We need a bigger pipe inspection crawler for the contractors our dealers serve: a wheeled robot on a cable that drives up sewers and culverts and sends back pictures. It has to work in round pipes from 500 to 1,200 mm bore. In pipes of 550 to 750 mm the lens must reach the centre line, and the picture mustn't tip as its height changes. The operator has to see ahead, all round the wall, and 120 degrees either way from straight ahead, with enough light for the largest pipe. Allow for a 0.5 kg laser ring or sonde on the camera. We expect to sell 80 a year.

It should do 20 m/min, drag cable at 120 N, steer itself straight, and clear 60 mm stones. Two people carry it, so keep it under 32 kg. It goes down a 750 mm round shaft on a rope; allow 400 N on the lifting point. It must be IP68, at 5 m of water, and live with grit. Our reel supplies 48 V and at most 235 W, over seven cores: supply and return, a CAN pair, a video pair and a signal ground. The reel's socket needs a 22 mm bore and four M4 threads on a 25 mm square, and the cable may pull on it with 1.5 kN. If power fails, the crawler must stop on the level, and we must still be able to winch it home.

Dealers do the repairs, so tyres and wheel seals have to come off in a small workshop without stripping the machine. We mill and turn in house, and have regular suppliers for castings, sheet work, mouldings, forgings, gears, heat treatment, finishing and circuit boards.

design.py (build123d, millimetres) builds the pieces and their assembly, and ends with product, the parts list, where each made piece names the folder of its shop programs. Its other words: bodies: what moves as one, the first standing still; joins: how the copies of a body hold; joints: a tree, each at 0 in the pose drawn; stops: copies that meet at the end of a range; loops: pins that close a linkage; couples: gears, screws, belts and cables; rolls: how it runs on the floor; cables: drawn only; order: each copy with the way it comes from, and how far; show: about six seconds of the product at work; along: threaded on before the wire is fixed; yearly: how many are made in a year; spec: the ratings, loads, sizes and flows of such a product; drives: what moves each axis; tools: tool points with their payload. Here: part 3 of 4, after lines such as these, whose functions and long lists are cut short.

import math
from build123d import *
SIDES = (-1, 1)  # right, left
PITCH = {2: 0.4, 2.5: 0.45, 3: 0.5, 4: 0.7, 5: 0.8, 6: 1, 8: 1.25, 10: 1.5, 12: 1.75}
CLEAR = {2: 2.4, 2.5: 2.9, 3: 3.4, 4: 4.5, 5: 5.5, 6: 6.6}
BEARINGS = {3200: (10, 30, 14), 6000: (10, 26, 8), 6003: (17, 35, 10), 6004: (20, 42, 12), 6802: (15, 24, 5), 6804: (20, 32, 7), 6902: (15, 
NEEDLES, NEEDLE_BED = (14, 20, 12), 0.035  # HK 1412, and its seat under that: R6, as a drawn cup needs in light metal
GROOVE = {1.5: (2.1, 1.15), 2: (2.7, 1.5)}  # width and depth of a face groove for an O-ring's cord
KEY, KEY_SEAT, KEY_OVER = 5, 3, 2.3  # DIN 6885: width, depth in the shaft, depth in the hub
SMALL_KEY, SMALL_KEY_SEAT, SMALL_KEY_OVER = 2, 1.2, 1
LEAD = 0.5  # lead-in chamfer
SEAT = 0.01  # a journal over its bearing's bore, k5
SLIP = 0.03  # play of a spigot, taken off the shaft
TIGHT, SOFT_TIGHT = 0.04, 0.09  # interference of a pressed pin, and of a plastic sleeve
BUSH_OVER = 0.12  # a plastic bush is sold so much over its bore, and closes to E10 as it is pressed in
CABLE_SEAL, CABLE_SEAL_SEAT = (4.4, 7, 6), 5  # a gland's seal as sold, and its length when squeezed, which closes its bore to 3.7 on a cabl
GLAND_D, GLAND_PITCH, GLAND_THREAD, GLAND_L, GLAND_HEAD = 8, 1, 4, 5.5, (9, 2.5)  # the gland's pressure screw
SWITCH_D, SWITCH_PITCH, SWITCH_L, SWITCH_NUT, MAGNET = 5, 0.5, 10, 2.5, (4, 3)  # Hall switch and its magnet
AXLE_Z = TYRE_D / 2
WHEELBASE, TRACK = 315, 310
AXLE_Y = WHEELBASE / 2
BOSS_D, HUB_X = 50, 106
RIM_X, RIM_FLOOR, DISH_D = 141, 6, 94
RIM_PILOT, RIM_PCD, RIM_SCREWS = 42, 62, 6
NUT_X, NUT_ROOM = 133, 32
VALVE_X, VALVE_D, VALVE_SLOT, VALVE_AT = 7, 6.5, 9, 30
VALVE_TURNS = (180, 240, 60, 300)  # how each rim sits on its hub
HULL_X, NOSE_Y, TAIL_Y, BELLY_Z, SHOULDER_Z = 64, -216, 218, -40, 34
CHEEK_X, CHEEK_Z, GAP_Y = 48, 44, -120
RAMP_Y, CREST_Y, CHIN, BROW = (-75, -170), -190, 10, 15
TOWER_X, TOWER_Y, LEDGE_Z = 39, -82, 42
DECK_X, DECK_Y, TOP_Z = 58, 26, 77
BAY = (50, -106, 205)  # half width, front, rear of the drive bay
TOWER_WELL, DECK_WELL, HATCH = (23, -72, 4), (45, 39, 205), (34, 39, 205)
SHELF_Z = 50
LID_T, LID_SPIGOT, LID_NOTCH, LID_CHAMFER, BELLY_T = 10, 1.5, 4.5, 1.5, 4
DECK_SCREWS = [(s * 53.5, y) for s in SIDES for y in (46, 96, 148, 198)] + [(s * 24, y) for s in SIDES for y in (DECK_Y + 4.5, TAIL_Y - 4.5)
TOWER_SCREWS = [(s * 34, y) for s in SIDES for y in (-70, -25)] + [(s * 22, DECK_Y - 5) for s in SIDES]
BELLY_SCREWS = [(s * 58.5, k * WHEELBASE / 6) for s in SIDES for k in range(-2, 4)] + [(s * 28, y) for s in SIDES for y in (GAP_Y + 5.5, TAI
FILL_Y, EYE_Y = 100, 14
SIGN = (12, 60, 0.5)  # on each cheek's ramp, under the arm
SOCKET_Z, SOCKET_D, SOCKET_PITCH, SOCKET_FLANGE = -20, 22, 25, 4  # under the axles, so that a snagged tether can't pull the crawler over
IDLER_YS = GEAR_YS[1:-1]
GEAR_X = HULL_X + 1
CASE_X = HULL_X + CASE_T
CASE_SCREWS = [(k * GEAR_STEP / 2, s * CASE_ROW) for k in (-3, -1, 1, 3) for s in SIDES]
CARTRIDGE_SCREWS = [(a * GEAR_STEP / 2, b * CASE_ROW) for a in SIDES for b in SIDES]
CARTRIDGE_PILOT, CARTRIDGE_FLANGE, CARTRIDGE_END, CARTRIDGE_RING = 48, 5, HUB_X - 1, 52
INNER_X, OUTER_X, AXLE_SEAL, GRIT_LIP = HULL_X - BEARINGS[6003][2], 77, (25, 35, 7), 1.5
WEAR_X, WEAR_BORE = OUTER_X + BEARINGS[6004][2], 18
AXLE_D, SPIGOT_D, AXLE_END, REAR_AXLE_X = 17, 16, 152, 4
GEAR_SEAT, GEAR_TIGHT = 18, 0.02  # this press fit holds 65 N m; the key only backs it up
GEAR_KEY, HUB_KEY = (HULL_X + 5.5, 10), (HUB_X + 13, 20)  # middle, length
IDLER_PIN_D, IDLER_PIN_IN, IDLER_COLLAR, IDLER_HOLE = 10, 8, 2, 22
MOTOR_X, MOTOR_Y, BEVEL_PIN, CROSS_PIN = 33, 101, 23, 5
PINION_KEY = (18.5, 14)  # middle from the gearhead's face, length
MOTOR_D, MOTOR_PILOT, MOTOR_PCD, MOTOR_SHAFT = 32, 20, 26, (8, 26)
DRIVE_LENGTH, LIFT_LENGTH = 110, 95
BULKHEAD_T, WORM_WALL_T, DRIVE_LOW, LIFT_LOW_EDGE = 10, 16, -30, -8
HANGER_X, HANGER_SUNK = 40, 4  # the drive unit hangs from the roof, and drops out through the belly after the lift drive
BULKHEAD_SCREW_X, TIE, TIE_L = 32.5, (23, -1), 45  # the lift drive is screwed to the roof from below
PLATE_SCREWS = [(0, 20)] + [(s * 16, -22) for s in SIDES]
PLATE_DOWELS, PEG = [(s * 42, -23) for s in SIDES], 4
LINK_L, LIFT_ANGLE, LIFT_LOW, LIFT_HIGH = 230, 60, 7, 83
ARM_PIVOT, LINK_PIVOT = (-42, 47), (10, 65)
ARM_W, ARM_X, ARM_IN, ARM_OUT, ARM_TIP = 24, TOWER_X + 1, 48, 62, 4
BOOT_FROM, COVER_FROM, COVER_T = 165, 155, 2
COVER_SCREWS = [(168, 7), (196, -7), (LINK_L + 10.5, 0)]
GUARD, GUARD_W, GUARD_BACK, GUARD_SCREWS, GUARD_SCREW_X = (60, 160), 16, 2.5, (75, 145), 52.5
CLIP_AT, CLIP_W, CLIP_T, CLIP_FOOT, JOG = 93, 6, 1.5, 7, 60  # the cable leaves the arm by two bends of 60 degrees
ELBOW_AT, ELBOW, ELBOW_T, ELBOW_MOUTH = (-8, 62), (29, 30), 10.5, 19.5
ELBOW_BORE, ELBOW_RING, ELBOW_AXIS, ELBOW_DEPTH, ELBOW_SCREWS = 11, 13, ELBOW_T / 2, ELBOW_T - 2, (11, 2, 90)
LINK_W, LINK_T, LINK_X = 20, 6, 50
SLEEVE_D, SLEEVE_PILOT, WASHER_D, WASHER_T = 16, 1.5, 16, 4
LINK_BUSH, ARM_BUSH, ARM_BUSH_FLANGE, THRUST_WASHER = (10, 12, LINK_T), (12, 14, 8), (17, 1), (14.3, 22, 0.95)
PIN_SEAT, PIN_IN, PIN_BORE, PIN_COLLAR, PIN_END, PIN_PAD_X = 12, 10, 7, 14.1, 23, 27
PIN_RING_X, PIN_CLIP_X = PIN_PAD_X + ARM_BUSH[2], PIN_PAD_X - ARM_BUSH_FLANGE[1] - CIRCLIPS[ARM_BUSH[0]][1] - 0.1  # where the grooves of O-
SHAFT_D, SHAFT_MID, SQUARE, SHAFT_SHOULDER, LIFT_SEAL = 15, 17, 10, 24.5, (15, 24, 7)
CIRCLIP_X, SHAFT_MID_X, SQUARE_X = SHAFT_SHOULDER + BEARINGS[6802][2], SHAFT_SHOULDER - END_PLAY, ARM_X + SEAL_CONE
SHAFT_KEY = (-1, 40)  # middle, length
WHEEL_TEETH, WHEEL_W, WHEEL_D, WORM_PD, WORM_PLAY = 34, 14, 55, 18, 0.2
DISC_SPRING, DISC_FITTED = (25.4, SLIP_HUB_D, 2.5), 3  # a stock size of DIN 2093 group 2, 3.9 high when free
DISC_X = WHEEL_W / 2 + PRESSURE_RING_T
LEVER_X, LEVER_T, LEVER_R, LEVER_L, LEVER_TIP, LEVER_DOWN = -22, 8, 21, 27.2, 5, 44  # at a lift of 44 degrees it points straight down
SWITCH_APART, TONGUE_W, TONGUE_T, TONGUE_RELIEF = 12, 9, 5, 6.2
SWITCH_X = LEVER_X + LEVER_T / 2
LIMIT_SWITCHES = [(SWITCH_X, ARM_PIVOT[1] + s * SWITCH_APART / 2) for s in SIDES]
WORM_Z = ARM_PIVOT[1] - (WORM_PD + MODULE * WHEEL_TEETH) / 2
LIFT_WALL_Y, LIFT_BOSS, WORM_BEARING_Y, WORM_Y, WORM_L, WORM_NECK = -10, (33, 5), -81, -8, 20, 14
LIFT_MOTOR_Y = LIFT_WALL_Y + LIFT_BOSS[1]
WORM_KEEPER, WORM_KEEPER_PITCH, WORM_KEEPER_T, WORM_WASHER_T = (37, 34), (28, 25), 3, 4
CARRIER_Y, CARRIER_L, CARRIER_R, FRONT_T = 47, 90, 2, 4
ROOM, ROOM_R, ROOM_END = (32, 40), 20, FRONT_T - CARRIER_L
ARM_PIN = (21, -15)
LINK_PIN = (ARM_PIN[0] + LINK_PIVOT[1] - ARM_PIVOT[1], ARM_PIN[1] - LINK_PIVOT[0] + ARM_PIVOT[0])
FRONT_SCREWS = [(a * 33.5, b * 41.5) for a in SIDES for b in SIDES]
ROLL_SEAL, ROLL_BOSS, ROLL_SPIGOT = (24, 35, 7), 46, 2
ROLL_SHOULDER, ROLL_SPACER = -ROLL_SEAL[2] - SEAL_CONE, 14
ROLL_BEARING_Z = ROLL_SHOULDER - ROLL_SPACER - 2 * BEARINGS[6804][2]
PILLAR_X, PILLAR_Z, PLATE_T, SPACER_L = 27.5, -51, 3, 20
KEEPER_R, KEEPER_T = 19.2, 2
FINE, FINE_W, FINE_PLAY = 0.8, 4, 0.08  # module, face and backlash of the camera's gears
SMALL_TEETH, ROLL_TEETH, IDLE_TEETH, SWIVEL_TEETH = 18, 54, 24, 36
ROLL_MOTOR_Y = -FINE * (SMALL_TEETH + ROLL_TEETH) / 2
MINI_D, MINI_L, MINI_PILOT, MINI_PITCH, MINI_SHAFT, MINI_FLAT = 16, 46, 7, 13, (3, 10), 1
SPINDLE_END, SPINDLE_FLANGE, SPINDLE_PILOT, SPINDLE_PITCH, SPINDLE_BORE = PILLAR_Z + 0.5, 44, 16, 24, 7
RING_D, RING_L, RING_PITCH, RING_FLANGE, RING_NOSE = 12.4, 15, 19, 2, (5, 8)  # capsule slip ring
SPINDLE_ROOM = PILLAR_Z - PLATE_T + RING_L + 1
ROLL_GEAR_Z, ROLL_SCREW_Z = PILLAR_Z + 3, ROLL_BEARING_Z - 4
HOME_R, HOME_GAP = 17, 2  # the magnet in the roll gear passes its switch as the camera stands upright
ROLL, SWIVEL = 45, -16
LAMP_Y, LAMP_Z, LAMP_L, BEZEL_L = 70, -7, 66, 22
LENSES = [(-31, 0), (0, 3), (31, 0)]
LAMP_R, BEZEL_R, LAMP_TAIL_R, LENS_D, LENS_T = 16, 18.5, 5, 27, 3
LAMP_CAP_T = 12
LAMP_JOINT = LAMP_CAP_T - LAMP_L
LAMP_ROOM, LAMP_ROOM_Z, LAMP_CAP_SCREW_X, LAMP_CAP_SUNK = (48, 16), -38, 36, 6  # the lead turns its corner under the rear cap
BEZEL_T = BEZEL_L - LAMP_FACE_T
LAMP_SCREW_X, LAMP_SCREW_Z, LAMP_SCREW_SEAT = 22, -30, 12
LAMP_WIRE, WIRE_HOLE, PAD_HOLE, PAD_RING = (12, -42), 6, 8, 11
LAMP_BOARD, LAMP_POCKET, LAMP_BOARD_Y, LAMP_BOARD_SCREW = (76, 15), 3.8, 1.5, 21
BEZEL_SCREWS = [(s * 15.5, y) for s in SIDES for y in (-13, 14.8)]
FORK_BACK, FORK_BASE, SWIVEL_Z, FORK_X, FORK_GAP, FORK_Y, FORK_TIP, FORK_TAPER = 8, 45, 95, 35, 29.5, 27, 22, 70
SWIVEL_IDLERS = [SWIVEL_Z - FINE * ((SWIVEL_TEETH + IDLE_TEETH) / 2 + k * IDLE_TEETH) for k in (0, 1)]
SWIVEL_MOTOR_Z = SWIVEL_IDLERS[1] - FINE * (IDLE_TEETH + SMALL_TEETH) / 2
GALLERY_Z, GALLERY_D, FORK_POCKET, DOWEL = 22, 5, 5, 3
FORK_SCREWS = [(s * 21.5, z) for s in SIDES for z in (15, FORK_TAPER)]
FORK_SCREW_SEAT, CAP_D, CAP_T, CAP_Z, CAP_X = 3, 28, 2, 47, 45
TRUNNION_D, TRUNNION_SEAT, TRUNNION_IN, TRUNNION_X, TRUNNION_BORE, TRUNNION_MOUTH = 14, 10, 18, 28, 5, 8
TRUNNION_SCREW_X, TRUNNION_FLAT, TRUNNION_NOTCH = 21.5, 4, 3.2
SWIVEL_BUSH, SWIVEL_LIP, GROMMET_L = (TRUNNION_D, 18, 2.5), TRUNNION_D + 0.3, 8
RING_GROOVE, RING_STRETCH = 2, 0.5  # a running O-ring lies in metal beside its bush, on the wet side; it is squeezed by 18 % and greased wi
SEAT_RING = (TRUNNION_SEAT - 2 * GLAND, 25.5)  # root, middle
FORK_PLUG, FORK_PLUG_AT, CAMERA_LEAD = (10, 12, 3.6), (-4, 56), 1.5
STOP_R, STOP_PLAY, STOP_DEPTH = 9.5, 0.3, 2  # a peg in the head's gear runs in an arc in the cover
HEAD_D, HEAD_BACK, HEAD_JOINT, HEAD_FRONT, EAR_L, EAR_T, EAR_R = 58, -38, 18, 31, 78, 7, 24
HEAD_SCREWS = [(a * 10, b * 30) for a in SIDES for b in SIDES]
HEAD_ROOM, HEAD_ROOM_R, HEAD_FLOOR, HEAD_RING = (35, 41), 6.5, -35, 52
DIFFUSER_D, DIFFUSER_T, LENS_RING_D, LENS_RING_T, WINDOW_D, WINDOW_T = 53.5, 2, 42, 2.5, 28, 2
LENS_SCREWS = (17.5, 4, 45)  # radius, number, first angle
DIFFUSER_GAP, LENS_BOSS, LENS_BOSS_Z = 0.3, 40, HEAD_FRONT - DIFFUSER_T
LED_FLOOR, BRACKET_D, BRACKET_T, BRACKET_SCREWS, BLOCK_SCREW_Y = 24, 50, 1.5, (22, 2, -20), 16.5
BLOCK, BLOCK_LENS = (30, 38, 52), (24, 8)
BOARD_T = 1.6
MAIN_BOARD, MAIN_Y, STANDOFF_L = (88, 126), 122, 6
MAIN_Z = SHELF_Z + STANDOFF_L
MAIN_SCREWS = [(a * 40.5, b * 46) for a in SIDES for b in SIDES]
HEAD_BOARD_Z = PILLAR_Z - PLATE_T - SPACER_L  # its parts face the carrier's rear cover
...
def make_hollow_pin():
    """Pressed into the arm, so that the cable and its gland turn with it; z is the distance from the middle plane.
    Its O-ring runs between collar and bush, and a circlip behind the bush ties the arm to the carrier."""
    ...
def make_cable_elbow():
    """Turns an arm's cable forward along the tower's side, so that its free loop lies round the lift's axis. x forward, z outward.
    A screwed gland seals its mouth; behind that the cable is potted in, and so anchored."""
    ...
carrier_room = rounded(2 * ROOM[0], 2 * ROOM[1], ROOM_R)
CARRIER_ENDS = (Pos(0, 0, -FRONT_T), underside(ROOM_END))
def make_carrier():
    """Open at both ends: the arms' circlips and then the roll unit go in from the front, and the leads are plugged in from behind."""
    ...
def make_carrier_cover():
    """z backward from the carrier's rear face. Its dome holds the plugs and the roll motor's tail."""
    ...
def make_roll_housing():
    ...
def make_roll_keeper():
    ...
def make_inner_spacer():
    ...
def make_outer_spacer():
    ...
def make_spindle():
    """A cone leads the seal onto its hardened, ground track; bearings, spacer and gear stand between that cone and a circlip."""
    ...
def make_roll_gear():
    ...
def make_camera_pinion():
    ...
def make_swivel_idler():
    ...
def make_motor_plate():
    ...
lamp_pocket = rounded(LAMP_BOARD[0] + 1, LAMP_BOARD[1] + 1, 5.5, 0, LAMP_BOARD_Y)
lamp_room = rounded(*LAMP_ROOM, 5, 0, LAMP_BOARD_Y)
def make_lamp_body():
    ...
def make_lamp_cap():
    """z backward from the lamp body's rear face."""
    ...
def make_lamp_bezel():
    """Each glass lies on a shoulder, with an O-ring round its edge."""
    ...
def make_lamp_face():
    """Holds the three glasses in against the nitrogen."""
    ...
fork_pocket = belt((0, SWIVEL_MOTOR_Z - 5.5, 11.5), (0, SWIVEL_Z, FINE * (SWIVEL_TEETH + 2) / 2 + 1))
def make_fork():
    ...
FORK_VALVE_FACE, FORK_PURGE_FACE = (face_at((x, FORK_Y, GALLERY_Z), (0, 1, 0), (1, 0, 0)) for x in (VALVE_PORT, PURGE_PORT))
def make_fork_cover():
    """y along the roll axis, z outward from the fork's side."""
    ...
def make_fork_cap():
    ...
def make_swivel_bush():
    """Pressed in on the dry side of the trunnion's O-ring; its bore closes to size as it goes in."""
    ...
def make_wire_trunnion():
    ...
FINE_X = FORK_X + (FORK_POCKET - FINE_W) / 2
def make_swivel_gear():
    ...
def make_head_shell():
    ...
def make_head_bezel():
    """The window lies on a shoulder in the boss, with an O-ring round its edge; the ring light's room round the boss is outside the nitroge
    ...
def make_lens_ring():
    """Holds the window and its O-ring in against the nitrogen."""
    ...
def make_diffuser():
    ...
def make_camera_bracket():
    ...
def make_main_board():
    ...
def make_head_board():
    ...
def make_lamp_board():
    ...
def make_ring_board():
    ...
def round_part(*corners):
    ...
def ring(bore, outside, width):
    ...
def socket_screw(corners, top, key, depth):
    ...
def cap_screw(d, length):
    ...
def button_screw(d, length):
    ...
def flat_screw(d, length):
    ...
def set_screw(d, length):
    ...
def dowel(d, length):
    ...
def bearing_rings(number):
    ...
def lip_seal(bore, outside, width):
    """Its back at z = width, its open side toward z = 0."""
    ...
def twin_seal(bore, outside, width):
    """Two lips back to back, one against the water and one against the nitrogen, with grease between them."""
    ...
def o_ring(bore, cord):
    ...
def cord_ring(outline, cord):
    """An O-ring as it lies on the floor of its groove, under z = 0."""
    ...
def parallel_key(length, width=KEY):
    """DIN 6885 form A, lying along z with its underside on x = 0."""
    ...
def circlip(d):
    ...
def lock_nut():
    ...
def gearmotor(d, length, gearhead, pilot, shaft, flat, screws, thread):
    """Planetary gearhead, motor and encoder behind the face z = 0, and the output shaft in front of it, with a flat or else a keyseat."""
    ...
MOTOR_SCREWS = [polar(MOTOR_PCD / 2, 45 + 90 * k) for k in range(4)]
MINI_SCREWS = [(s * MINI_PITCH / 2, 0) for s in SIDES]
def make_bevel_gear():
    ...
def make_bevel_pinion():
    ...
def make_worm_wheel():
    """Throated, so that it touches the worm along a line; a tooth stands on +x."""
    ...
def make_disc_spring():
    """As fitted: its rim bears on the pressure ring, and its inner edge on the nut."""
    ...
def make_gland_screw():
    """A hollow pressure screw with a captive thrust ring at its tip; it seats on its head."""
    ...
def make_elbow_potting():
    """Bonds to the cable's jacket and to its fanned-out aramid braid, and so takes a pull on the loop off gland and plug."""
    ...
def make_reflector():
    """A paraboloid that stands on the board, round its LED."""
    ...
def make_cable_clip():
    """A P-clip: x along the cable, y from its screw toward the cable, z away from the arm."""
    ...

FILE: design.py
def slit_sleeve(bore, seat_d, length):
    """Grips the slip ring's rotor or the camera's lead; its slit lets the nitrogen through."""
    with BuildPart() as sleeve:
        add(ring(bore, seat_d + 0.2, length))
        Box(seat_d, 1, length, align=(Align.MIN, Align.CENTER, Align.MIN), mode=Mode.SUBTRACT)
    return sleeve.part


def make_fork_plug():
    """Socket and plug, mated."""
    width, length, height = FORK_PLUG
    with BuildPart() as plug:
        Box(width, length, height, align=(Align.CENTER, Align.CENTER, Align.MIN))
        with Locations((0, length / 2, height)):
            Box(width - 2, length / 2, 1, mode=Mode.SUBTRACT)
    return plug.part


def hexagon_fitting(flats, height, *corners):
    with BuildPart() as fitting:
        revolve(section(*corners), Axis.Z)
        with BuildSketch():
            RegularPolygon(flats / 2, 6, major_radius=False)
            if corners[0][0]:
                Circle(corners[0][0] / 2, mode=Mode.SUBTRACT)
        extrude(amount=height)
    return fitting.part


def make_warning_sign():
    width, length, thickness = SIGN
    with BuildPart() as sign:
        extrude(rounded(width, length, 2)(), thickness)
    return sign.part


def make_tether_socket():
    with BuildPart() as socket:
        inside = BAY[2] - TAIL_Y
        revolve(section((0, inside), (SOCKET_D - 0.1, inside, LEAD), (SOCKET_D - 0.1, -6), (SOCKET_D - 2.5, -6), (SOCKET_D - 2.5, -4), (SOCKET_D - 0.1, -4),
                        (SOCKET_D - 0.1, 0), (26, 0), (26, 24, 1), (20, 24), (20, 10), (0, 10)), Axis.Z)
        extrude(rounded(SOCKET_PITCH + 9, SOCKET_PITCH + 9, 4)(), SOCKET_FLANGE)
        with Locations(underside(0)):
            cut_ring_groove(24)
        with Locations((0, 0, SOCKET_FLANGE)):
            with GridLocations(SOCKET_PITCH, SOCKET_PITCH, 2, 2):
                plain(CLEAR[4], SOCKET_FLANGE)
        with Locations((0, 0, 10)):
            with Locations((0, 0), *[polar(6, 60 * k) for k in range(6)]):
                Cylinder(0.8, 9, align=(Align.CENTER, Align.CENTER, Align.MIN))
    return socket.part


def make_eye_bolt():
    with BuildPart() as eye:
        revolve(section((0, -9.5), (6, -9.5, LEAD), (6, 0), (17, 0), (17, 3), (12, 6), (0, 6)), Axis.Z)
        with Locations((0, 0, 17)):
            Torus(11, 3, rotation=(0, 90, 0))
    return eye.part


def make_slip_ring():
    with BuildPart() as stator:
        revolve(section((0, -RING_FLANGE), (24, -RING_FLANGE), (24, 0), (RING_D, 0), (RING_D, RING_L, LEAD), (5.1, RING_L), (5.1, 5), (0, 5)), Axis.Z)
        with GridLocations(RING_PITCH, 0, 2, 1):
            plain(CLEAR[2], RING_FLANGE)
    d, end = RING_NOSE[0], RING_L + RING_NOSE[1]
    return stator.part, round_part((0, 5.1), (d, 5.1), (d, end, 0.3), (0, end))


def make_camera_block():
    with BuildPart() as block:
        with BuildSketch() as outline:
            Rectangle(*BLOCK[:2])
            chamfer(outline.vertices(), 5)
        extrude(amount=-BLOCK[2])
        Cylinder(BLOCK_LENS[0] / 2, BLOCK_LENS[1], align=(Align.CENTER, Align.CENTER, Align.MIN))
        with GridLocations(0, 2 * BLOCK_SCREW_Y, 1, 2):
            plain(2, 5)
    return block.part


def hexagon_spacer(d, flats, length, male, female):
    """Male under z = 0, female at the far end."""
    with BuildPart() as spacer:
        with BuildSketch():
            RegularPolygon(flats / 2, 6, major_radius=False)
        extrude(amount=length)
        Cylinder(d / 2, male, align=(Align.CENTER, Align.CENTER, Align.MAX))
        with Locations((0, 0, length)):
            plain(d, female)
    return spacer.part


# ---- Where things stand
HULL = Pos(0, 0, AXLE_Z)
ALONG = Vector(0, -math.cos(rad(LIFT_ANGLE)), math.sin(rad(LIFT_ANGLE)))
WHEELS = [(s, end * AXLE_Y) for s in SIDES for end in (-1, 1)]  # right front, right rear, left front, left rear
IDLERS = [(s, y) for s in SIDES for y in IDLER_YS]
FLIP = Rotation(0, 180, 0)


def flank(side, x, y=0, z=0):
    return HULL * on_flank(side, x, y, z)


def on_link(side, x, pivot):
    """A link's place: x along it from its lower pivot, z outward."""
    return HULL * face_at((side * x, *pivot), (side, 0, 0), ALONG)


def forward(x, y, z):
    """A place in the hull with z forward and y up."""
    return HULL * face_at((x, y, z), (0, -1, 0), (1, 0, 0))


def up(z):
    return Pos(0, 0, z)


def turned(angle):
    return Rotation(0, 0, angle)


ARM_TOP, LINK_TOP = (Vector(0, *pivot) + ALONG * LINK_L for pivot in (ARM_PIVOT, LINK_PIVOT))
CARRIER = forward(0, ARM_TOP.Y + ARM_PIN[1], ARM_TOP.Z - ARM_PIN[0])
FORK = CARRIER * turned(ROLL)
HEAD = FORK * up(SWIVEL_Z) * Rotation(SWIVEL, 0, 0)
LAMPS = [CARRIER * turned(angle) * Pos(0, LAMP_Y, LAMP_Z) for angle in (0, 180)]
SHAFT = on_link(1, 0, ARM_PIVOT)
MOTOR_WALL = HULL * face_at((0, MOTOR_Y, 0), (0, 1, 0), (-1, 0, 0))
DRIVES = [MOTOR_WALL * Pos(-s * MOTOR_X, 0) for s in SIDES]
LIFT_WALL, WORM_WALL = forward(0, LIFT_WALL_Y, 0), forward(0, WORM_BEARING_Y + WORM_WALL_T, 0)
LIFT_MOTOR = forward(0, LIFT_MOTOR_Y, WORM_Z)
ELBOWS = [HULL * face for face in ELBOW_FACES]
RAMP_WAY = Vector(0, CHEEK_Z - SHOULDER_Z, RAMP_Y[0] - RAMP_Y[1]).normalized()  # square to the cheeks' ramps
SIGNS = [HULL * face_at((s * (HULL_X + CHEEK_X) / 2, sum(RAMP_Y) / 2, (SHOULDER_Z + CHEEK_Z) / 2), RAMP_WAY, (1, 0, 0)) for s in SIDES]
WORM_TURN = 90 - 360 * ((90 + LIFT_ANGLE) * WHEEL_TEETH / 360 % 1)  # its groove takes the wheel's lowest tooth
WORM = forward(0, WORM_Y, WORM_Z) * turned(WORM_TURN)
WORM_BEARING = forward(0, WORM_BEARING_Y, WORM_Z)
ROLL_MOTOR = CARRIER * Pos(0, ROLL_MOTOR_Y, PILLAR_Z - PLATE_T)
ROLL_PINION_TURN = 90 + 180 / SMALL_TEETH - (ROLL + 90) * ROLL_TEETH / SMALL_TEETH
SLIP_RING = CARRIER * up(PILLAR_Z - PLATE_T)
HEAD_DECK = CARRIER * underside(HEAD_BOARD_Z)
MINI_GEAR = MINI_SHAFT[1] - FINE_W


def on_fork(side, x, z):
    return FORK * on_flank(side, x, 0, z)


def in_mesh(teeth, stage):
    """The turn of the swivel train's gears, counted from the head's gear, as the head stands."""
    return 90 * (-1) ** stage - SWIVEL * SWIVEL_TEETH / teeth * (-1) ** stage + 180 / teeth * (stage % 2)


def guard_place(side):
    return on_link(side, GUARD_SCREW_X, ARM_PIVOT) * face_at((sum(GUARD) / 2, side * GUARD_BACK, 0), (0, side, 0), (-side, 0, 0))


def clip_place(side):
    return on_link(side, ARM_IN, ARM_PIVOT) * face_at((CLIP_AT, -side * CLIP_FOOT, 0), (0, 0, -1), (-side, 0, 0))


def on_pin(side, x):
    return on_link(side, x, ARM_PIVOT) * Pos(LINK_L, 0)


def on_trunnion(side):
    return HEAD * face_at((0, 0, 0), (side, 0, 0), (0, 0, 1))


def copies(piece, *numbers):
    """copies("Idler", 3) names Idler-1 to Idler-3; copies("Idler", 4, 5) names Idler-4 and Idler-5."""
    first, last = numbers if len(numbers) > 1 else (1, *numbers)
    return [f"{piece}-{k}" for k in range(first, last + 1)]


if __name__ == "__main__":
    gear_case, cartridge, front_axle, rear_axle, axle_gear, idler, idler_pin = make_gear_case(), make_cartridge(), make_front_axle(), make_rear_axle(), make_axle_gear(), make_idler(), make_idler_pin()
    hub, rim, tyre, inner_tube, tyre_valve, bevel_gear, bevel_pinion = make_hub(), make_rim(), make_tyre(), make_inner_tube(), make_tyre_valve(), make_bevel_gear(), make_bevel_pinion()
    arm_cover, cable_guard, rear_link, pivot_sleeve, pivot_washer, hollow_pin = make_arm_cover(), make_cable_guard(), make_rear_link(), make_pivot_sleeve(), make_pivot_washer(), make_hollow_pin()
    lamp_body, lamp_cap, lamp_bezel, lamp_board, fork_cover, fork_cap = make_lamp_body(), make_lamp_cap(), make_lamp_bezel(), make_lamp_board(), make_fork_cover(), make_fork_cap()
    camera_pinion, swivel_idler, swivel_bush, (ring_stator, ring_rotor) = make_camera_pinion(), make_swivel_idler(), make_swivel_bush(), make_slip_ring()
    wear_sleeve, cable_elbow, cable_clip, lamp_face, reflector = make_wear_sleeve(), make_cable_elbow(), make_cable_clip(), make_lamp_face(), make_reflector()
    spacer, standoff, tie_rod = hexagon_spacer(3, 5.5, SPACER_L, 8, 7), hexagon_spacer(3, 5.5, STANDOFF_L, 6, 5), hexagon_spacer(5, 8, TIE_L, 8, 11)
    inner, outer = ({n: bearing_rings(n)[k] for n in BEARINGS} for k in (0, 1))
    drive_case, drive_output = gearmotor(MOTOR_D, DRIVE_LENGTH, 45, MOTOR_PILOT, MOTOR_SHAFT, None, MOTOR_SCREWS, 3)
    lift_case, lift_output = gearmotor(MOTOR_D, LIFT_LENGTH, 45, MOTOR_PILOT, MOTOR_SHAFT, None, MOTOR_SCREWS, 3)
    mini_case, mini_output = gearmotor(MINI_D, MINI_L, 21, MINI_PILOT, MINI_SHAFT, MINI_FLAT, MINI_SCREWS, 2)
    m2x6, m3x6, m3x8, m3x12, m3x20, m4x12, m4x16, m4x25, m4x35, m5x25, m5x50 = (cap_screw(*size) for size in ((2, 6), (3, 6), (3, 8), (3, 12), (3, 20), (4, 12), (4, 16), (4, 25), (4, 35), (5, 25), (5, 50)))
    button2_5x30, button3x8, button4x10, button5x16 = (button_screw(*size) for size in ((2.5, 30), (3, 8), (4, 10), (5, 16)))
    flat2x6, flat3x20, flat3x12, flat5x16, flat5x30 = (flat_screw(*size) for size in ((2, 6), (3, 20), (3, 12), (5, 16), (5, 30)))
    short_key, long_key, pinion_key = parallel_key(GEAR_KEY[1]), parallel_key(HUB_KEY[1]), parallel_key(PINION_KEY[1], SMALL_KEY)
    nut, nut_washer, lift_clip, grub, small_grub, plate_dowel = lock_nut(), ring(13, 24, 2.5), circlip(SHAFT_D), set_screw(4, 5), set_screw(3, 4), dowel(PEG, 12)
    axle_seal, lift_seal = lip_seal(*AXLE_SEAL), twin_seal(*LIFT_SEAL)
    link_bush, thrust_washer, pin_clip = ring(LINK_BUSH[0] + BUSH_OVER, LINK_BUSH[1] + SOFT_TIGHT, LINK_T), ring(*THRUST_WASHER), circlip(ARM_BUSH[0])
    cable_seal, gland_screw, elbow_potting, warning_sign = ring(*CABLE_SEAL), make_gland_screw(), make_elbow_potting(), make_warning_sign()
    bore, outside, (flange, rim_t) = ARM_BUSH[0] + BUSH_OVER, ARM_BUSH[1] + SOFT_TIGHT, ARM_BUSH_FLANGE
    arm_bush = round_part((bore, -rim_t), (flange, -rim_t), (flange, 0), (outside, 0), (outside, ARM_BUSH[2], 0.3), (bore, ARM_BUSH[2], 0.3))
    case_seal, lamp_seal, cap_seal, fork_seal, carrier_seal = (cord_ring(outline, 1.5) for outline in (gear_pocket, lamp_pocket, lamp_room, fork_pocket, carrier_room))

    ring52, sleeve_ring, elbow_ring, pad_ring, glass_ring, seat_ring = (o_ring(d, 1.5) for d in (CARTRIDGE_RING, WEAR_BORE, ELBOW_RING, PAD_RING, LENS_D, SEAT_RING[0]))
    pin_ring, trunnion_ring = (o_ring(d - RING_STRETCH, 1.5) for d in (ARM_BUSH[0], TRUNNION_D))
    cross_pin, idler_dowel, magnet = dowel(CROSS_PIN, 30), dowel(DOWEL, 8), round_part((0, 0), (MAGNET[0], 0, 0.2), (*MAGNET, 0.2), (0, MAGNET[1]))
    hall_switch = round_part((0, -SWITCH_L), (SWITCH_D, -SWITCH_L, 0.3), (SWITCH_D, 0, 0.3), (0, 0))
    switch_nut = hexagon_fitting(7, SWITCH_NUT, (SWITCH_D, 0), (6, 0), (6, SWITCH_NUT), (SWITCH_D, SWITCH_NUT))
    lens, window = (round_part((0, 0), (d, 0, 0.3), (d, t, 0.3), (0, t)) for d, t in ((LENS_D, LENS_T), (WINDOW_D, WINDOW_T)))
    sunk = up(0.75 - GROOVE[1.5][1])  # a round O-ring on the floor of its groove
    pivots = [flank(s, TOWER_X, *LINK_PIVOT) for s in SIDES] + [CARRIER * on_flank(s, TOWER_X, *LINK_PIN) for s in SIDES]
    rims = [flank(s, 0, y) * turned(angle) for (s, y), angle in zip(WHEELS, VALVE_TURNS)]
    glands = [place * on_flank(1, ELBOW_MOUTH, 0, ELBOW_AXIS) for place in ELBOWS] + [on_pin(s, PIN_END) * FLIP for s in SIDES]
    swivel_motor = on_fork(-1, FORK_GAP, SWIVEL_MOTOR_Z)
    pinions = [ROLL_MOTOR * turned(ROLL_PINION_TURN), swivel_motor * turned(in_mesh(SMALL_TEETH, 3))]
    radial = Rotation(0, 90, 0)

    assembly = Compound(children=[
        HULL * make_hull(),  # Hull-1
        HULL * up(TOP_Z) * make_deck_lid(),  # Deck lid-1
        HULL * up(TOP_Z) * make_tower_lid(),  # Tower lid-1
        HULL * up(BELLY_Z - BELLY_T) * make_belly_plate(),  # Belly plate-1
        HULL * up(TOP_Z) * cord_ring(well(*DECK_WELL), 2),  # Deck seal-1
        HULL * up(TOP_Z) * cord_ring(well(*TOWER_WELL), 2),  # Tower seal-1
        HULL * underside(BELLY_Z) * cord_ring(well(*BAY), 2),  # Belly seal-1
        *[HULL * Pos(x, y, TOP_Z + LID_T - LID_NOTCH) * m4x12 for x, y in DECK_SCREWS + TOWER_SCREWS],  # Lid screw
        *[HULL * underside(BELLY_Z - BELLY_T) * Pos(x, y) * button4x10 for x, y in BELLY_SCREWS],  # Belly screw
        HULL * Pos(0, FILL_Y, TOP_Z + LID_T) * hexagon_fitting(22, 5, (0, -9), (10, -9, LEAD), (10, 0), (21, 0), (21, 19, 2), (0, 19)),  # Fill valve-1
        HULL * Pos(0, EYE_Y, TOP_Z + LID_T) * make_eye_bolt(),  # Lowering eye-1
        *[place * warning_sign for place in SIGNS],  # Warning sign
        HULL * SOCKET_FACE * make_tether_socket(),  # Tether socket-1
        HULL * SOCKET_FACE * FLIP * sunk * o_ring(24, 1.5),  # Socket seal-1
        HULL * SOCKET_FACE * up(-5) * o_ring(SOCKET_D - 2.5, 1.5),  # Spigot seal-1
        *[HULL * SOCKET_FACE * Pos(a * SOCKET_PITCH / 2, b * SOCKET_PITCH / 2, SOCKET_FLANGE) * cap_screw(4, 10) for a in SIDES for b in SIDES],  # Socket screw
        *[place * cable_elbow for place in ELBOWS],  # Cable elbow
        *[place * FLIP * sunk * elbow_ring for place in ELBOWS],  # Elbow seal
        *[place * Pos(x, y, ELBOW_T - 3.5) * m3x12 for place in ELBOWS for x, y in circle_of(*ELBOW_SCREWS)],  # Elbow screw
        *[place * elbow_potting for place in ELBOWS],  # Elbow potting
        *[place * up(-GLAND_L - CABLE_SEAL_SEAT) * cable_seal for place in glands],  # Cable seal
        *[place * gland_screw for place in glands],  # Gland screw
        *[HULL * Pos(x, MAIN_Y + y, SHELF_Z) * standoff for x, y in MAIN_SCREWS],  # Stand-off
        HULL * Pos(0, MAIN_Y, MAIN_Z) * make_main_board(),  # Main board-1
        *[HULL * Pos(x, MAIN_Y + y, MAIN_Z + BOARD_T) * m3x6 for x, y in MAIN_SCREWS],  # Board screw

        MOTOR_WALL * make_motor_bulkhead(),  # Motor bulkhead-1
        MOTOR_WALL * up(BULKHEAD_T) * make_pinion_plate(),  # Pinion plate-1
        *[MOTOR_WALL * Pos(x, y, BULKHEAD_T - 7) * plate_dowel for x, y in PLATE_DOWELS],  # Plate dowel
        *[MOTOR_WALL * Pos(x, y, 2 * BULKHEAD_T - LID_NOTCH) * m4x12 for x, y in PLATE_SCREWS],  # Plate screw
        *[HULL * Pos(x, y, SHELF_Z - HANGER_SUNK) * m4x25 for x, y in HANGERS],  # Hanger screw
        LIFT_WALL * make_lift_bulkhead(),  # Lift bulkhead-1
        WORM_WALL * make_worm_bulkhead(),  # Worm bulkhead-1
        *[LIFT_WALL * Pos(x, y, BULKHEAD_T) * tie_rod for x, y in TIES],  # Tie rod
        *[WORM_WALL * Pos(x, y, WORM_WALL_T) * m5x25 for x, y in TIES],  # Tie screw
        *[LIFT_WALL * Pos(x, y, BULKHEAD_T) * hall_switch for x, y in LIMIT_SWITCHES],  # Hall switch
        *[LIFT_WALL * Pos(x, y, BULKHEAD_T - TONGUE_T - SWITCH_NUT) * switch_nut for x, y in LIMIT_SWITCHES],  # Switch nut
        *[HULL * underside(LIFT_LOW_EDGE) * Pos(x, y) * m5x50 for x, y in BULKHEAD_SCREWS],  # Bulkhead screw
        *[place * drive_case for place in DRIVES],  # Drive motor
        *[place * drive_output for place in DRIVES],  # Drive motor shaft
        *[place * Pos(x, y, BULKHEAD_T - 3.2) * m3x12 for place in DRIVES for x, y in MOTOR_SCREWS],  # Motor screw
        *[place * up(AXLE_Y - MOTOR_Y) * bevel_pinion for place in DRIVES],  # Bevel pinion
        *[place * Pos(MOTOR_SHAFT[0] / 2 - SMALL_KEY_SEAT, 0, PINION_KEY[0]) * pinion_key for place in DRIVES + [LIFT_MOTOR * turned(WORM_TURN)]],  # Pinion key
        *[place * up(2 * BULKHEAD_T - BEARINGS[6902][2]) * inner[6902] for place in DRIVES],  # Pinion bearing inner
        *[place * up(2 * BULKHEAD_T - BEARINGS[6902][2]) * outer[6902] for place in DRIVES],  # Pinion bearing outer
        *[flank(s, MOTOR_X, AXLE_Y) * bevel_gear for s in SIDES],  # Bevel gear
        *[HULL * Pos(s * (MOTOR_X - BEVEL_PIN), AXLE_Y, -15) * cross_pin for s in SIDES],  # Cross pin
        *[flank(s, 0, -AXLE_Y) * front_axle for s in SIDES],  # Front axle
        *[flank(s, 0, AXLE_Y) * rear_axle for s in SIDES],  # Rear axle
        *[flank(s, GEAR_X, y) * axle_gear for s, y in WHEELS],  # Axle gear
        *[flank(s, GEAR_KEY[0], y) * Pos(GEAR_SEAT / 2 - KEY_SEAT, 0) * short_key for s, y in WHEELS],  # Gear key
        *[flank(s, INNER_X, y) * inner[6003] for s, y in WHEELS],  # Hull bearing inner
        *[flank(s, INNER_X, y) * outer[6003] for s, y in WHEELS],  # Hull bearing outer
        *[flank(s, OUTER_X, y) * inner[6004] for s, y in WHEELS],  # Wheel bearing inner
        *[flank(s, OUTER_X, y) * outer[6004] for s, y in WHEELS],  # Wheel bearing outer
        *[flank(s, WEAR_X, y) * wear_sleeve for s, y in WHEELS],  # Wear sleeve
        *[flank(s, WEAR_X + RING_GROOVE / 2, y) * sleeve_ring for s, y in WHEELS],  # Sleeve seal
        *[flank(s, HULL_X, y) * idler_pin for s, y in IDLERS],  # Idler pin
        *[flank(s, GEAR_X, y) * idler for s, y in IDLERS],  # Idler
        *[flank(s, HULL_X + IDLER_COLLAR, y) * inner[6000] for s, y in IDLERS],  # Idler bearing inner
        *[flank(s, HULL_X + IDLER_COLLAR, y) * outer[6000] for s, y in IDLERS],  # Idler bearing outer
        *[flank(s, HULL_X) * gear_case for s in SIDES],  # Gear case
        *[flank(s, HULL_X) * FLIP * case_seal for s in SIDES],  # Case seal
        *[flank(s, CASE_X - LID_NOTCH, y, z) * m4x16 for s in SIDES for y, z in CASE_SCREWS],  # Case screw
        *[flank(s, CASE_X, y) * cartridge for s, y in WHEELS],  # Cartridge
        *[flank(s, CASE_X, y) * sunk * ring52 for s, y in WHEELS],  # Cartridge seal
        *[flank(s, CARTRIDGE_END - GRIT_LIP, y) * FLIP * axle_seal for s, y in WHEELS],  # Axle seal
        *[flank(s, CARTRIDGE_END - GRIT_LIP - 2 * AXLE_SEAL[2], y) * axle_seal for s, y in WHEELS],  # Axle seal
        *[flank(s, CASE_X + CARTRIDGE_FLANGE, y + a, b) * m4x25 for s, y in WHEELS for a, b in CARTRIDGE_SCREWS],  # Cartridge screw

        *[flank(s, HUB_X, y) * hub for s, y in WHEELS],  # Hub
        *[flank(s, HUB_KEY[0], y) * Pos(SPIGOT_D / 2 - KEY_SEAT, 0) * long_key for s, y in WHEELS],  # Hub key
        *[flank(s, NUT_X, y) * nut_washer for s, y in WHEELS],  # Wheel washer
        *[flank(s, NUT_X + 2.5, y) * nut for s, y in WHEELS],  # Wheel nut
        *[place * up(RIM_X) * rim for place in rims],  # Rim
        *[place * Pos(*polar(RIM_PCD / 2, k * 360 / RIM_SCREWS), RIM_X + RIM_FLOOR) * button5x16 for place in rims for k in range(RIM_SCREWS)],  # Rim screw
        *[place * up(TRACK / 2) * tyre for place in rims],  # Tyre
        *[place * up(TRACK / 2) * turned(VALVE_AT) * inner_tube for place in rims],  # Inner tube
        *[place * up(TRACK / 2) * turned(VALVE_AT) * tyre_valve for place in rims],  # Tyre valve

        LIFT_MOTOR * lift_case,  # Lift motor-1
        LIFT_MOTOR * turned(WORM_TURN) * lift_output,  # Lift motor shaft-1
        *[LIFT_WALL * Pos(x, WORM_Z + y, BULKHEAD_T) * m3x20 for x, y in MOTOR_SCREWS],  # Lift motor screw
        WORM * make_worm(),  # Worm-1
        LIFT_WALL * Pos(0, WORM_Z, BULKHEAD_T - NEEDLES[2]) * round_part((NEEDLES[0] + SLIP, 0), (NEEDLES[1], 0, LEAD), (*NEEDLES[1:], LEAD), (NEEDLES[0] + SLIP, NEEDLES[2])),  # Needle bearing-1
        WORM_BEARING * up(-BEARINGS[3200][2]) * inner[3200],  # Worm bearing inner-1
        WORM_BEARING * up(-BEARINGS[3200][2]) * outer[3200],  # Worm bearing outer-1
        WORM_BEARING * make_worm_washer(),  # Worm washer-1
        WORM_BEARING * up(WORM_WASHER_T) * cap_screw(6, 12),  # Worm screw-1
        WORM_BEARING * make_worm_keeper(),  # Worm keeper-1
        *[WORM_BEARING * Pos(a * WORM_KEEPER_PITCH[0] / 2, b * WORM_KEEPER_PITCH[1] / 2, WORM_KEEPER_T) * m4x12 for a in SIDES for b in SIDES],  # Thrust screw
        SHAFT * make_lift_shaft(),  # Lift shaft-1
        SHAFT * make_worm_wheel(),  # Worm wheel-1
        SHAFT * make_slip_hub(),  # Slip hub-1
        SHAFT * up(WHEEL_W / 2) * make_pressure_ring(),  # Pressure ring-1
        SHAFT * up(DISC_X) * make_disc_spring(),  # Disc spring-1
        SHAFT * up(DISC_X + DISC_FITTED) * make_slip_hub_nut(),  # Slip hub nut-1
        SHAFT * up(LEVER_X) * make_stop_lever(),  # Stop lever-1
        *[SHAFT * up(LEVER_X) * floor * magnet for floor in lever_magnets()],  # Magnet
        SHAFT * Pos(SHAFT_MID / 2 - KEY_SEAT, 0, SHAFT_KEY[0]) * parallel_key(SHAFT_KEY[1]),  # Shaft key-1
        *[SHAFT * Pos(SHAFT_MID / 2 - KEY_SEAT + KEY + 5, 0, x) * radial * grub for x in (SLIP_SCREW_X, SWITCH_X)],  # Set screw
        *[flank(s, SHAFT_SHOULDER, *ARM_PIVOT) * inner[6802] for s in SIDES],  # Lift bearing inner
        *[flank(s, SHAFT_SHOULDER, *ARM_PIVOT) * outer[6802] for s in SIDES],  # Lift bearing outer
        *[flank(s, CIRCLIP_X, *ARM_PIVOT) * lift_clip for s in SIDES],  # Circlip
        *[flank(s, TOWER_X - LIFT_SEAL[2], *ARM_PIVOT) * lift_seal for s in SIDES],  # Lift seal
        on_link(-1, ARM_X, ARM_PIVOT) * make_right_arm(),  # Right arm-1
        on_link(1, ARM_X, ARM_PIVOT) * make_left_arm(),  # Left arm-1
        *[on_pin(s, 0) * hollow_pin for s in SIDES],  # Hollow pin
        *[on_pin(s, PIN_RING_X + RING_GROOVE / 2) * pin_ring for s in SIDES],  # Pin seal
        *[on_pin(s, ARM_X - THRUST_WASHER[2]) * thrust_washer for s in SIDES],  # Thrust washer
        *[on_pin(s, PIN_CLIP_X) * turned(180) * pin_clip for s in SIDES],  # Pin circlip
        *[clip_place(s) * cable_clip for s in SIDES],  # Cable clip
        *[clip_place(s) * up(CLIP_T) * button3x8 for s in SIDES],  # Clip screw
        *[on_link(1, s * (ARM_OUT + COVER_T / 2) - COVER_T / 2, ARM_PIVOT) * arm_cover for s in SIDES],  # Arm cover
        *[on_link(s, ARM_OUT + COVER_T, ARM_PIVOT) * Pos(x, s * y) * button3x8 for s in SIDES for x, y in COVER_SCREWS],  # Cover screw
        *[guard_place(s) * cable_guard for s in SIDES],  # Cable guard
        *[guard_place(s) * Pos(x - sum(GUARD) / 2, 0, ARM_W / 2 - GUARD_BACK - 3.5) * m3x12 for s in SIDES for x in GUARD_SCREWS],  # Guard screw
        *[on_link(s, LINK_X, LINK_PIVOT) * rear_link for s in SIDES],  # Rear link
        *[place * up(LINK_X - TOWER_X) * link_bush for place in pivots],  # Link bush
        *[place * pivot_sleeve for place in pivots],  # Pivot sleeve
        *[place * up(SLEEVE_L) * pivot_washer for place in pivots],  # Pivot washer
        *[flank(s, ARM_OUT - WASHER_T, *ARM_PIVOT) * pivot_washer for s in SIDES],  # Pivot washer
        *[place * up(SLEEVE_L + WASHER_T) * flat5x30 for place in pivots],  # Pivot screw
        *[flank(s, ARM_OUT, *ARM_PIVOT) * flat5x16 for s in SIDES],  # Arm screw

        CARRIER * make_carrier(),  # Carrier-1
        *[CARRIER * on_flank(s, PIN_PAD_X, *ARM_PIN) * arm_bush for s in SIDES],  # Arm bush
        *[CARRIER * end * carrier_seal for end in CARRIER_ENDS],  # Carrier seal
        CARRIER * underside(ROOM_END) * make_carrier_cover(),  # Carrier cover-1
        CARRIER * make_roll_housing(),  # Roll housing-1
        *[CARRIER * end * Pos(x, y, FRONT_T) * flat3x12 for end in CARRIER_ENDS for x, y in FRONT_SCREWS],  # Housing screw
        CARRIER * up(-ROLL_SEAL[2]) * twin_seal(*ROLL_SEAL),  # Roll seal-1
        *[CARRIER * up(z) * inner[6804] for z in (ROLL_SHOULDER - BEARINGS[6804][2], ROLL_BEARING_Z)],  # Roll bearing inner
        *[CARRIER * up(z) * outer[6804] for z in (ROLL_SHOULDER - BEARINGS[6804][2], ROLL_BEARING_Z)],  # Roll bearing outer
        CARRIER * up(ROLL_BEARING_Z + BEARINGS[6804][2]) * make_inner_spacer(),  # Inner spacer-1
        CARRIER * up(ROLL_BEARING_Z + BEARINGS[6804][2]) * make_outer_spacer(),  # Outer spacer-1
        CARRIER * underside(ROLL_BEARING_Z) * make_roll_keeper(),  # Roll keeper-1
        *[CARRIER * underside(ROLL_BEARING_Z - KEEPER_T) * Pos(0, s * KEEPER_R) * button3x8 for s in SIDES],  # Keeper screw
        SLIP_RING * make_motor_plate(),  # Motor plate-1
        *[place * mini_case for place in (ROLL_MOTOR, swivel_motor)],  # Camera motor
        *[place * mini_output for place in pinions],  # Camera motor shaft
        *[place * up(MINI_GEAR) * camera_pinion for place in pinions],  # Camera pinion
        *[place * Pos(x, y, z) * m2x6 for place, z in ((ROLL_MOTOR, PLATE_T), (swivel_motor, FORK_X - FORK_GAP - 2.2)) for x, y in MINI_SCREWS],  # Camera motor screw
        SLIP_RING * ring_stator,  # Slip ring-1
        SLIP_RING * ring_rotor,  # Slip ring rotor-1
        *[SLIP_RING * underside(-RING_FLANGE) * Pos(s * RING_PITCH / 2, 0) * cap_screw(2, 5) for s in SIDES],  # Slip ring screw
        *[SLIP_RING * FLIP * Pos(s * PILLAR_X, 0) * spacer for s in SIDES],  # Spacer
        CARRIER * Pos(0, HOME_R, ROLL_GEAR_Z - HOME_GAP) * hall_switch,  # Hall switch-3
        SLIP_RING * Pos(0, HOME_R, -SWITCH_NUT) * switch_nut,  # Switch nut-3
        HEAD_DECK * make_head_board(),  # Head board-1
        *[HEAD_DECK * Pos(s * PILLAR_X, 0, BOARD_T) * m3x6 for s in SIDES],  # Board screw

        *[place * lamp_body for place in LAMPS],  # Lamp body
        *[place * underside(LAMP_JOINT) * cap_seal for place in LAMPS],  # Lamp cap seal
        *[place * underside(LAMP_JOINT) * lamp_cap for place in LAMPS],  # Lamp cap
        *[place * underside(LAMP_JOINT) * Pos(s * LAMP_CAP_SCREW_X, 0, LAMP_CAP_T - LAMP_CAP_SUNK) * m3x12 for place in LAMPS for s in SIDES],  # Lamp cap screw
        *[place * lamp_bezel for place in LAMPS],  # Lamp bezel
        *[place * lamp_seal for place in LAMPS],  # Lamp seal
        *[place * Pos(0, LAMP_BOARD_Y, -LAMP_POCKET) * lamp_board for place in LAMPS],  # Lamp board
        *[place * Pos(s * LAMP_BOARD_SCREW, LAMP_BOARD_Y, BOARD_T - LAMP_POCKET) * m2x6 for place in LAMPS for s in SIDES],  # Lamp board screw
        *[place * Pos(x, y, BOARD_T - LAMP_POCKET) * reflector for place in LAMPS for x, y in LENSES],  # Reflector
        *[place * Pos(x, y, BEZEL_T - LENS_T) * lens for place in LAMPS for x, y in LENSES],  # Lamp glass
        *[place * Pos(x, y, BEZEL_T - LENS_T / 2) * glass_ring for place in LAMPS for x, y in LENSES],  # Glass seal
        *[place * up(BEZEL_T) * lamp_face for place in LAMPS],  # Lamp face
        *[place * Pos(x, y, BEZEL_L) * button2_5x30 for place in LAMPS for x, y in BEZEL_SCREWS],  # Bezel screw
        *[place * face_at((LAMP_WIRE[0], -LAMP_R, LAMP_WIRE[1]), (0, 1, 0), (1, 0, 0)) * sunk * pad_ring for place in LAMPS],  # Pad seal
        *[place * face_at((s * LAMP_SCREW_X, LAMP_SCREW_SEAT, LAMP_SCREW_Z), (0, 1, 0), (1, 0, 0)) * m4x35 for place in LAMPS for s in SIDES],  # Lamp screw

        FORK * make_spindle(),  # Spindle-1
        FORK * up(SPINDLE_ROOM) * slit_sleeve(RING_NOSE[0] - 0.2, SPINDLE_BORE, RING_NOSE[1]),  # Spindle sleeve-1
        FORK * up(ROLL_GEAR_Z) * make_roll_gear(),  # Roll gear-1
        FORK * Pos(0, HOME_R, ROLL_GEAR_Z) * magnet,  # Magnet-3
        FORK * underside(ROLL_GEAR_Z) * circlip(BEARINGS[6804][0]),  # Spindle circlip-1
        FORK * Pos((BEARINGS[6804][0] + SEAT - 1) / 2 + 4, 0, ROLL_SCREW_Z) * radial * small_grub,  # Roll set screw-1
        FORK * underside(FORK_BACK) * sunk * o_ring(20, 1.5),  # Spindle seal-1
        *[FORK * underside(1) * Pos(a * SPINDLE_PITCH / 2, b * SPINDLE_PITCH / 2) * flat3x12 for a in SIDES for b in SIDES],  # Spindle screw
        FORK * make_fork(),  # Fork-1
        FORK * FORK_VALVE_FACE * hexagon_fitting(15, 3, (0, -6), (6, -6, LEAD), (6, 0), (14, 0), (14, 6, LEAD), (10, 6), (10, 10, 1.5), (0, 10)),  # Camera valve-1
        FORK * FORK_PURGE_FACE * socket_screw([(0, -6), (6, -6, LEAD), (6, 0), (10, 0), (10, 2.5, LEAD), (0, 2.5)], 2.5, 3, 2),  # Purge plug-1
        *[on_fork(s, FORK_X, 0) * fork_seal for s in SIDES],  # Fork seal
        *[on_fork(s, FORK_X, 0) * fork_cover for s in SIDES],  # Fork cover
        *[on_fork(s, CAP_X, CAP_Z) * fork_cap for s in SIDES],  # Fork cap
        *[FORK * on_flank(s, FORK_X + FORK_SCREW_SEAT, y, z) * m3x8 for s in SIDES for y, z in FORK_SCREWS],  # Fork screw
        *[on_fork(-1, FORK_X - 3.2, z) * idler_dowel for z in SWIVEL_IDLERS],  # Idler dowel
        *[on_fork(-1, FINE_X, z) * turned(in_mesh(IDLE_TEETH, k + 1)) * swivel_idler for k, z in enumerate(SWIVEL_IDLERS)],  # Swivel idler
        on_trunnion(-1) * make_swivel_gear(),  # Swivel gear-1
        on_trunnion(-1) * Pos(-STOP_R, 0, FINE_X) * dowel(PEG, 6),  # Stop peg-1
        on_trunnion(1) * make_wire_trunnion(),  # Wire trunnion-1
        on_trunnion(1) * up(TRUNNION_IN) * slit_sleeve(CAMERA_LEAD, TRUNNION_BORE, GROMMET_L),  # Trunnion grommet-1
        FORK * on_flank(1, FORK_X, *FORK_PLUG_AT) * make_fork_plug(),  # Fork plug-1
        *[on_fork(s, FORK_X - SWIVEL_BUSH[2], SWIVEL_Z) * swivel_bush for s in SIDES],  # Swivel bush
        *[on_fork(s, FORK_X - SWIVEL_BUSH[2] - RING_GROOVE / 2, SWIVEL_Z) * trunnion_ring for s in SIDES],  # Trunnion seal
        *[on_trunnion(s) * up(SEAT_RING[1]) * seat_ring for s in SIDES],  # Seat seal
        *[HEAD * Pos(s * TRUNNION_SCREW_X, 0, TRUNNION_FLAT + 4) * small_grub for s in SIDES],  # Trunnion screw

        HEAD * make_head_shell(),  # Head shell-1
        HEAD * up(HEAD_JOINT) * sunk * ring52,  # Head seal-1
        HEAD * up(HEAD_JOINT) * make_camera_block(),  # Camera block-1
        HEAD * up(HEAD_JOINT) * make_camera_bracket(),  # Camera bracket-1
        *[HEAD * Pos(0, s * BLOCK_SCREW_Y, HEAD_JOINT + BRACKET_T) * m2x6 for s in SIDES],  # Bracket screw

        *[HEAD * Pos(x, y, HEAD_JOINT + BRACKET_T) * m2x6 for x, y in circle_of(*BRACKET_SCREWS)],  # Bracket screw
        HEAD * up(HEAD_JOINT) * make_head_bezel(),  # Head bezel-1
        *[HEAD * Pos(x, y, HEAD_FRONT) * flat3x20 for x, y in HEAD_SCREWS],  # Head screw
        HEAD * up(LED_FLOOR) * make_ring_board(),  # Ring board-1
        HEAD * up(LENS_BOSS_Z) * make_lens_ring(),  # Lens ring-1
        *[HEAD * Pos(x, y, LENS_BOSS_Z + LENS_RING_T) * flat2x6 for x, y in circle_of(*LENS_SCREWS)],  # Lens screw
        HEAD * up(HEAD_FRONT - DIFFUSER_T) * make_diffuser(),  # Diffuser-1
        HEAD * up(LENS_BOSS_Z - WINDOW_T) * window,  # Window-1
        HEAD * up(LENS_BOSS_Z - WINDOW_T / 2) * o_ring(WINDOW_D, 1.5),  # Window seal-1
    ])


# ---- The product
ALU, STAINLESS, SHEET = "aluminium 6061-T6", "stainless steel 303", "stainless steel 316"
BRIGHT, POLISHED, STEEL = "anodised aluminium", "polished aluminium", "stainless steel"


def made(material, finish, *names):
    return {name: {"folder": name.lower().replace(" ", "_"), "material": material, "finish": finish} for name in names}


def standard(size, *names):
    return {name: {"bought": size, "finish": STEEL} for name in names}


def unit(what, material, finish, grams, *threads):
    return {"bought": what, "material": material, "finish": finish, "grams": grams} | ({"threads": list(threads)} if threads else {})


def rubber(what, grams):
    return unit(what, "rubber NBR", "black rubber", grams)


def thread(male, d, start, end, pitch=None):
    return {"male": male, "d": d, "pitch": pitch or PITCH[d], "from": list(start), "to": list(end)}


def face_threads(d, screws, depth):
    return [thread(False, d, (x, y, 0), (x, y, -depth)) for x, y in screws]


def spot(place, x=0, y=0, z=0):
    return [round(v, 4) for v in (place * Pos(x, y, z)).position]


def way(place, x=0, y=0, z=1):
    return [round(v, 6) for v in ((place * Pos(x, y, z)).position - place.position).normalized()]


DRIVE_MOTOR = "DC motor 32 mm, 48 V 73 W 10700 rpm, with 111:1 gearhead and Hall encoder"
LIFT_GEARMOTOR = "DC motor 32 mm, 48 V 15 W 8000 rpm, with 236:1 gearhead and Hall encoder"
CAMERA_MOTOR = "DC motor 16 mm, 12 V 2 W 10000 rpm, with 690:1 gearhead, slip clutch and encoder"
TYRE_SET = "3.00-4 pneumatic tyre with inner tube and TR87 valve"
SLIP_RING_UNIT = "capsule slip ring 12.4 mm, 12 ways 2 A"
THRUST_BEARING = "double-row angular contact ball bearing 3200, 10 x 30 x 14"
HALL_SWITCH = "Hall switch M5 x 0.5 x 10 with lock nut, 5 V, unipolar, trips at 20 mT (15 to 25), open collector"
O_RINGS = {"Cartridge seal": CARTRIDGE_RING, "Head seal": HEAD_RING, "Socket seal": 24, "Spigot seal": SOCKET_D - 2.5, "Spindle seal": 20, "Pad seal": PAD_RING, "Trunnion seal": TRUNNION_D - RING_STRETCH,
           "Pin seal": ARM_BUSH[0] - RING_STRETCH, "Seat seal": SEAT_RING[0], "Sleeve seal": WEAR_BORE, "Elbow seal": ELBOW_RING, "Glass seal": LENS_D, "Window seal": WINDOW_D}
BEARING_PIECES = {"Hull bearing": 6003, "Wheel bearing": 6004, "Idler bearing": 6000, "Pinion bearing": 6902, "Lift bearing": 6802, "Roll bearing": 6804}

pieces = {
    **made(ALU, BRIGHT, "Hull", "Tower lid", "Belly plate", "Gear case", "Motor bulkhead", "Pinion plate", "Lift bulkhead", "Worm bulkhead", "Hub", "Rim", "Carrier", "Roll housing", "Motor plate",
           "Fork", "Fork cover", "Head shell", "Head bezel", "Camera bracket", "Lamp body", "Right arm", "Left arm", "Carrier cover", "Cable elbow"),
    **made(ALU, POLISHED, "Lamp bezel", "Lamp cap"),
    **made(ALU, "dark grey anodised aluminium", "Deck lid"),
    **made(ALU, "black anodised aluminium", "Lens ring"),
    **made(STAINLESS, STEEL, "Cartridge", "Front axle", "Rear axle", "Idler pin", "Worm washer", "Pivot sleeve", "Pivot washer", "Hollow pin", "Fork cap", "Swivel gear", "Wire trunnion", "Camera pinion",
           "Stop lever", "Inner spacer", "Outer spacer"),
    **made("stainless steel 420", STEEL, "Wear sleeve", "Lift shaft", "Spindle"),  # what lip seals run on is hardened and ground
    **made(SHEET, STEEL, "Rear link", "Arm cover", "Worm keeper", "Roll keeper", "Lamp face"),
    **made("alloy steel 42CrMo4", "blackened steel", "Axle gear", "Idler"),  # only their teeth are induction hardened
    **made("alloy steel 42CrMo4", "polished steel", "Worm"),  # its hardened flanks run in synthetic worm gear grease
    **made("alloy steel 42CrMo4", "steel", "Slip hub", "Pressure ring", "Slip hub nut"),  # as sold, 30 HRC; greased, inside the nitrogen
    **made("brass C360", "brass", "Roll gear", "Swivel idler"),
    **made("acetal (POM)", "black plastic", "Cable guard", "Swivel bush"),
    **made("acrylic", "white plastic", "Diffuser"),
    **made("FR4", "green plastic", "Main board", "Head board"),
    **made("FR4", "white plastic", "Lamp board", "Ring board"),
    # Screws are A4 stainless, and go in with medium threadlocker.
    **standard("ISO4762 M2x5", "Slip ring screw"), **standard("ISO4762 M2x6", "Camera motor screw", "Lamp board screw", "Bracket screw"), **standard("ISO7380 M2.5x30", "Bezel screw"),
    **standard("ISO4762 M3x6", "Board screw"), **standard("ISO4762 M3x8", "Fork screw"), **standard("ISO4762 M3x12", "Motor screw", "Guard screw", "Elbow screw", "Lamp cap screw"), **standard("ISO4762 M3x20", "Lift motor screw"),
    **standard("ISO4762 M4x10", "Socket screw"), **standard("ISO4762 M4x12", "Lid screw", "Plate screw", "Thrust screw"), **standard("ISO4762 M4x16", "Case screw"),
    **standard("ISO4762 M4x25", "Cartridge screw", "Hanger screw"), **standard("ISO4762 M4x35", "Lamp screw"), **standard("ISO4762 M6x12", "Worm screw"),
    **standard("ISO7380 M3x8", "Cover screw", "Keeper screw", "Clip screw"), **standard("ISO7380 M4x10", "Belly screw"), **standard("ISO7380 M5x16", "Rim screw"),
    **standard("ISO10642 M3x20", "Head screw"), **standard("ISO10642 M3x12", "Housing screw", "Spindle screw"), **standard("ISO10642 M5x16", "Arm screw"),
    **standard("ISO10642 M2x6", "Lens screw"), **standard("ISO10642 M5x30", "Pivot screw"), **standard("ISO4762 M5x25", "Tie screw"), **standard("ISO4762 M5x50", "Bulkhead screw"),
    **standard("ISO4026 M4x5", "Set screw"), **standard("ISO4026 M3x4", "Roll set screw", "Trunnion screw"), **standard("ISO2338 5x30", "Cross pin"), **standard("ISO2338 3x8", "Idler dowel"),
    **standard("ISO2338 4x12", "Plate dowel"), **standard("ISO2338 4x6", "Stop peg"), **standard("ISO7040 M12", "Wheel nut"), **standard("ISO7089 M12", "Wheel washer"),
    **{f"{name} {part}": {"bought": f"BEARING {number}"} for name, number in BEARING_PIECES.items() for part in ("inner", "outer")},
    **{name: {"bought": f"ORING {bore:g}x1.5"} for name, bore in O_RINGS.items()},
    "Worm bearing inner": unit(THRUST_BEARING, "bearing steel 100Cr6", "steel", 14), "Worm bearing outer": unit(THRUST_BEARING, "bearing steel 100Cr6", "steel", 37),
    "Needle bearing": unit("drawn cup needle roller bearing HK 1412, 14 x 20 x 12", "bearing steel 100Cr6", "steel", 10.5),
    "Magnet": {"bought": "MAGNET 4x3"},
    "Deck seal": rubber("O-ring NBR 158 x 2", 2), "Tower seal": rubber("O-ring NBR 74 x 2", 1), "Belly seal": rubber("O-ring NBR 258 x 2", 3), "Case seal": rubber("O-ring NBR 282 x 1.5", 2),
    "Carrier seal": rubber("O-ring NBR 83 x 1.5", 1), "Lamp seal": rubber("O-ring NBR 58 x 1.5", 0.5), "Lamp cap seal": rubber("O-ring NBR 40 x 1.5", 0.3), "Fork seal": rubber("O-ring NBR 72 x 1.5", 0.5),
    # Lip seals are sold 0.3 over their bore and 1 under their shaft, and are drawn as fitted
    "Axle seal": rubber("radial shaft seal 25 x 35 x 7, for 2 bar", 6), "Lift seal": rubber("duplex radial shaft seal 15 x 24 x 7, two opposed lips, for 2 bar", 4),
    "Roll seal": rubber("duplex radial shaft seal 24 x 35 x 7, two opposed lips, for 2 bar", 7),
    "Cable seal": rubber("cable gland seal 4.4 x 7 x 6", 0.2),
    "Gland screw": unit("cable gland pressure screw M8 x 1 with thrust ring, for 4 mm cable", SHEET, STEEL, 2.5, thread(True, GLAND_D, (0, 0, 0), (0, 0, -GLAND_THREAD), GLAND_PITCH)),
    "Elbow potting": unit("two-part polyurethane cable potting resin", "resin", "black plastic", 0.8),
    "Spindle sleeve": rubber("rubber tube 4.8 x 7.2, cut to length and slit", 0.2),
    "Trunnion grommet": rubber("rubber tube 1.5 x 5.2, cut to length and slit", 0.2),
    "Cable clip": unit("P-clip for 4 mm cable and M3 screw", "acetal (POM)", "black plastic", 0.3),
    "Fork plug": unit("keyed wire-to-wire plug and socket, 1.25 mm, 7 ways", "PC", "white plastic", 0.4),
    "Thrust washer": unit("polymer thrust washer 14 x 22 x 1", "acetal (POM)", "black plastic", 0.3),
    "Pin circlip": unit("circlip DIN 471 12 x 1", "spring steel", "blackened steel", 0.5) | {"flexible": True},
    "Circlip": unit("circlip DIN 471 15 x 1", "spring steel", "blackened steel", 0.7) | {"flexible": True},
    "Spindle circlip": unit("circlip DIN 471 20 x 1.2", "spring steel", "blackened steel", 1.3) | {"flexible": True},
    "Pinion key": unit("parallel key DIN 6885 A 2 x 2 x 14", "steel C45", "steel", 0.4), "Shaft key": unit("parallel key DIN 6885 A 5 x 5 x 40", "steel C45", "steel", 8),
    "Gear key": unit("parallel key DIN 6885 A 5 x 5 x 10", "steel C45", "steel", 2), "Hub key": unit("parallel key DIN 6885 A 5 x 5 x 20", SHEET, STEEL, 4),
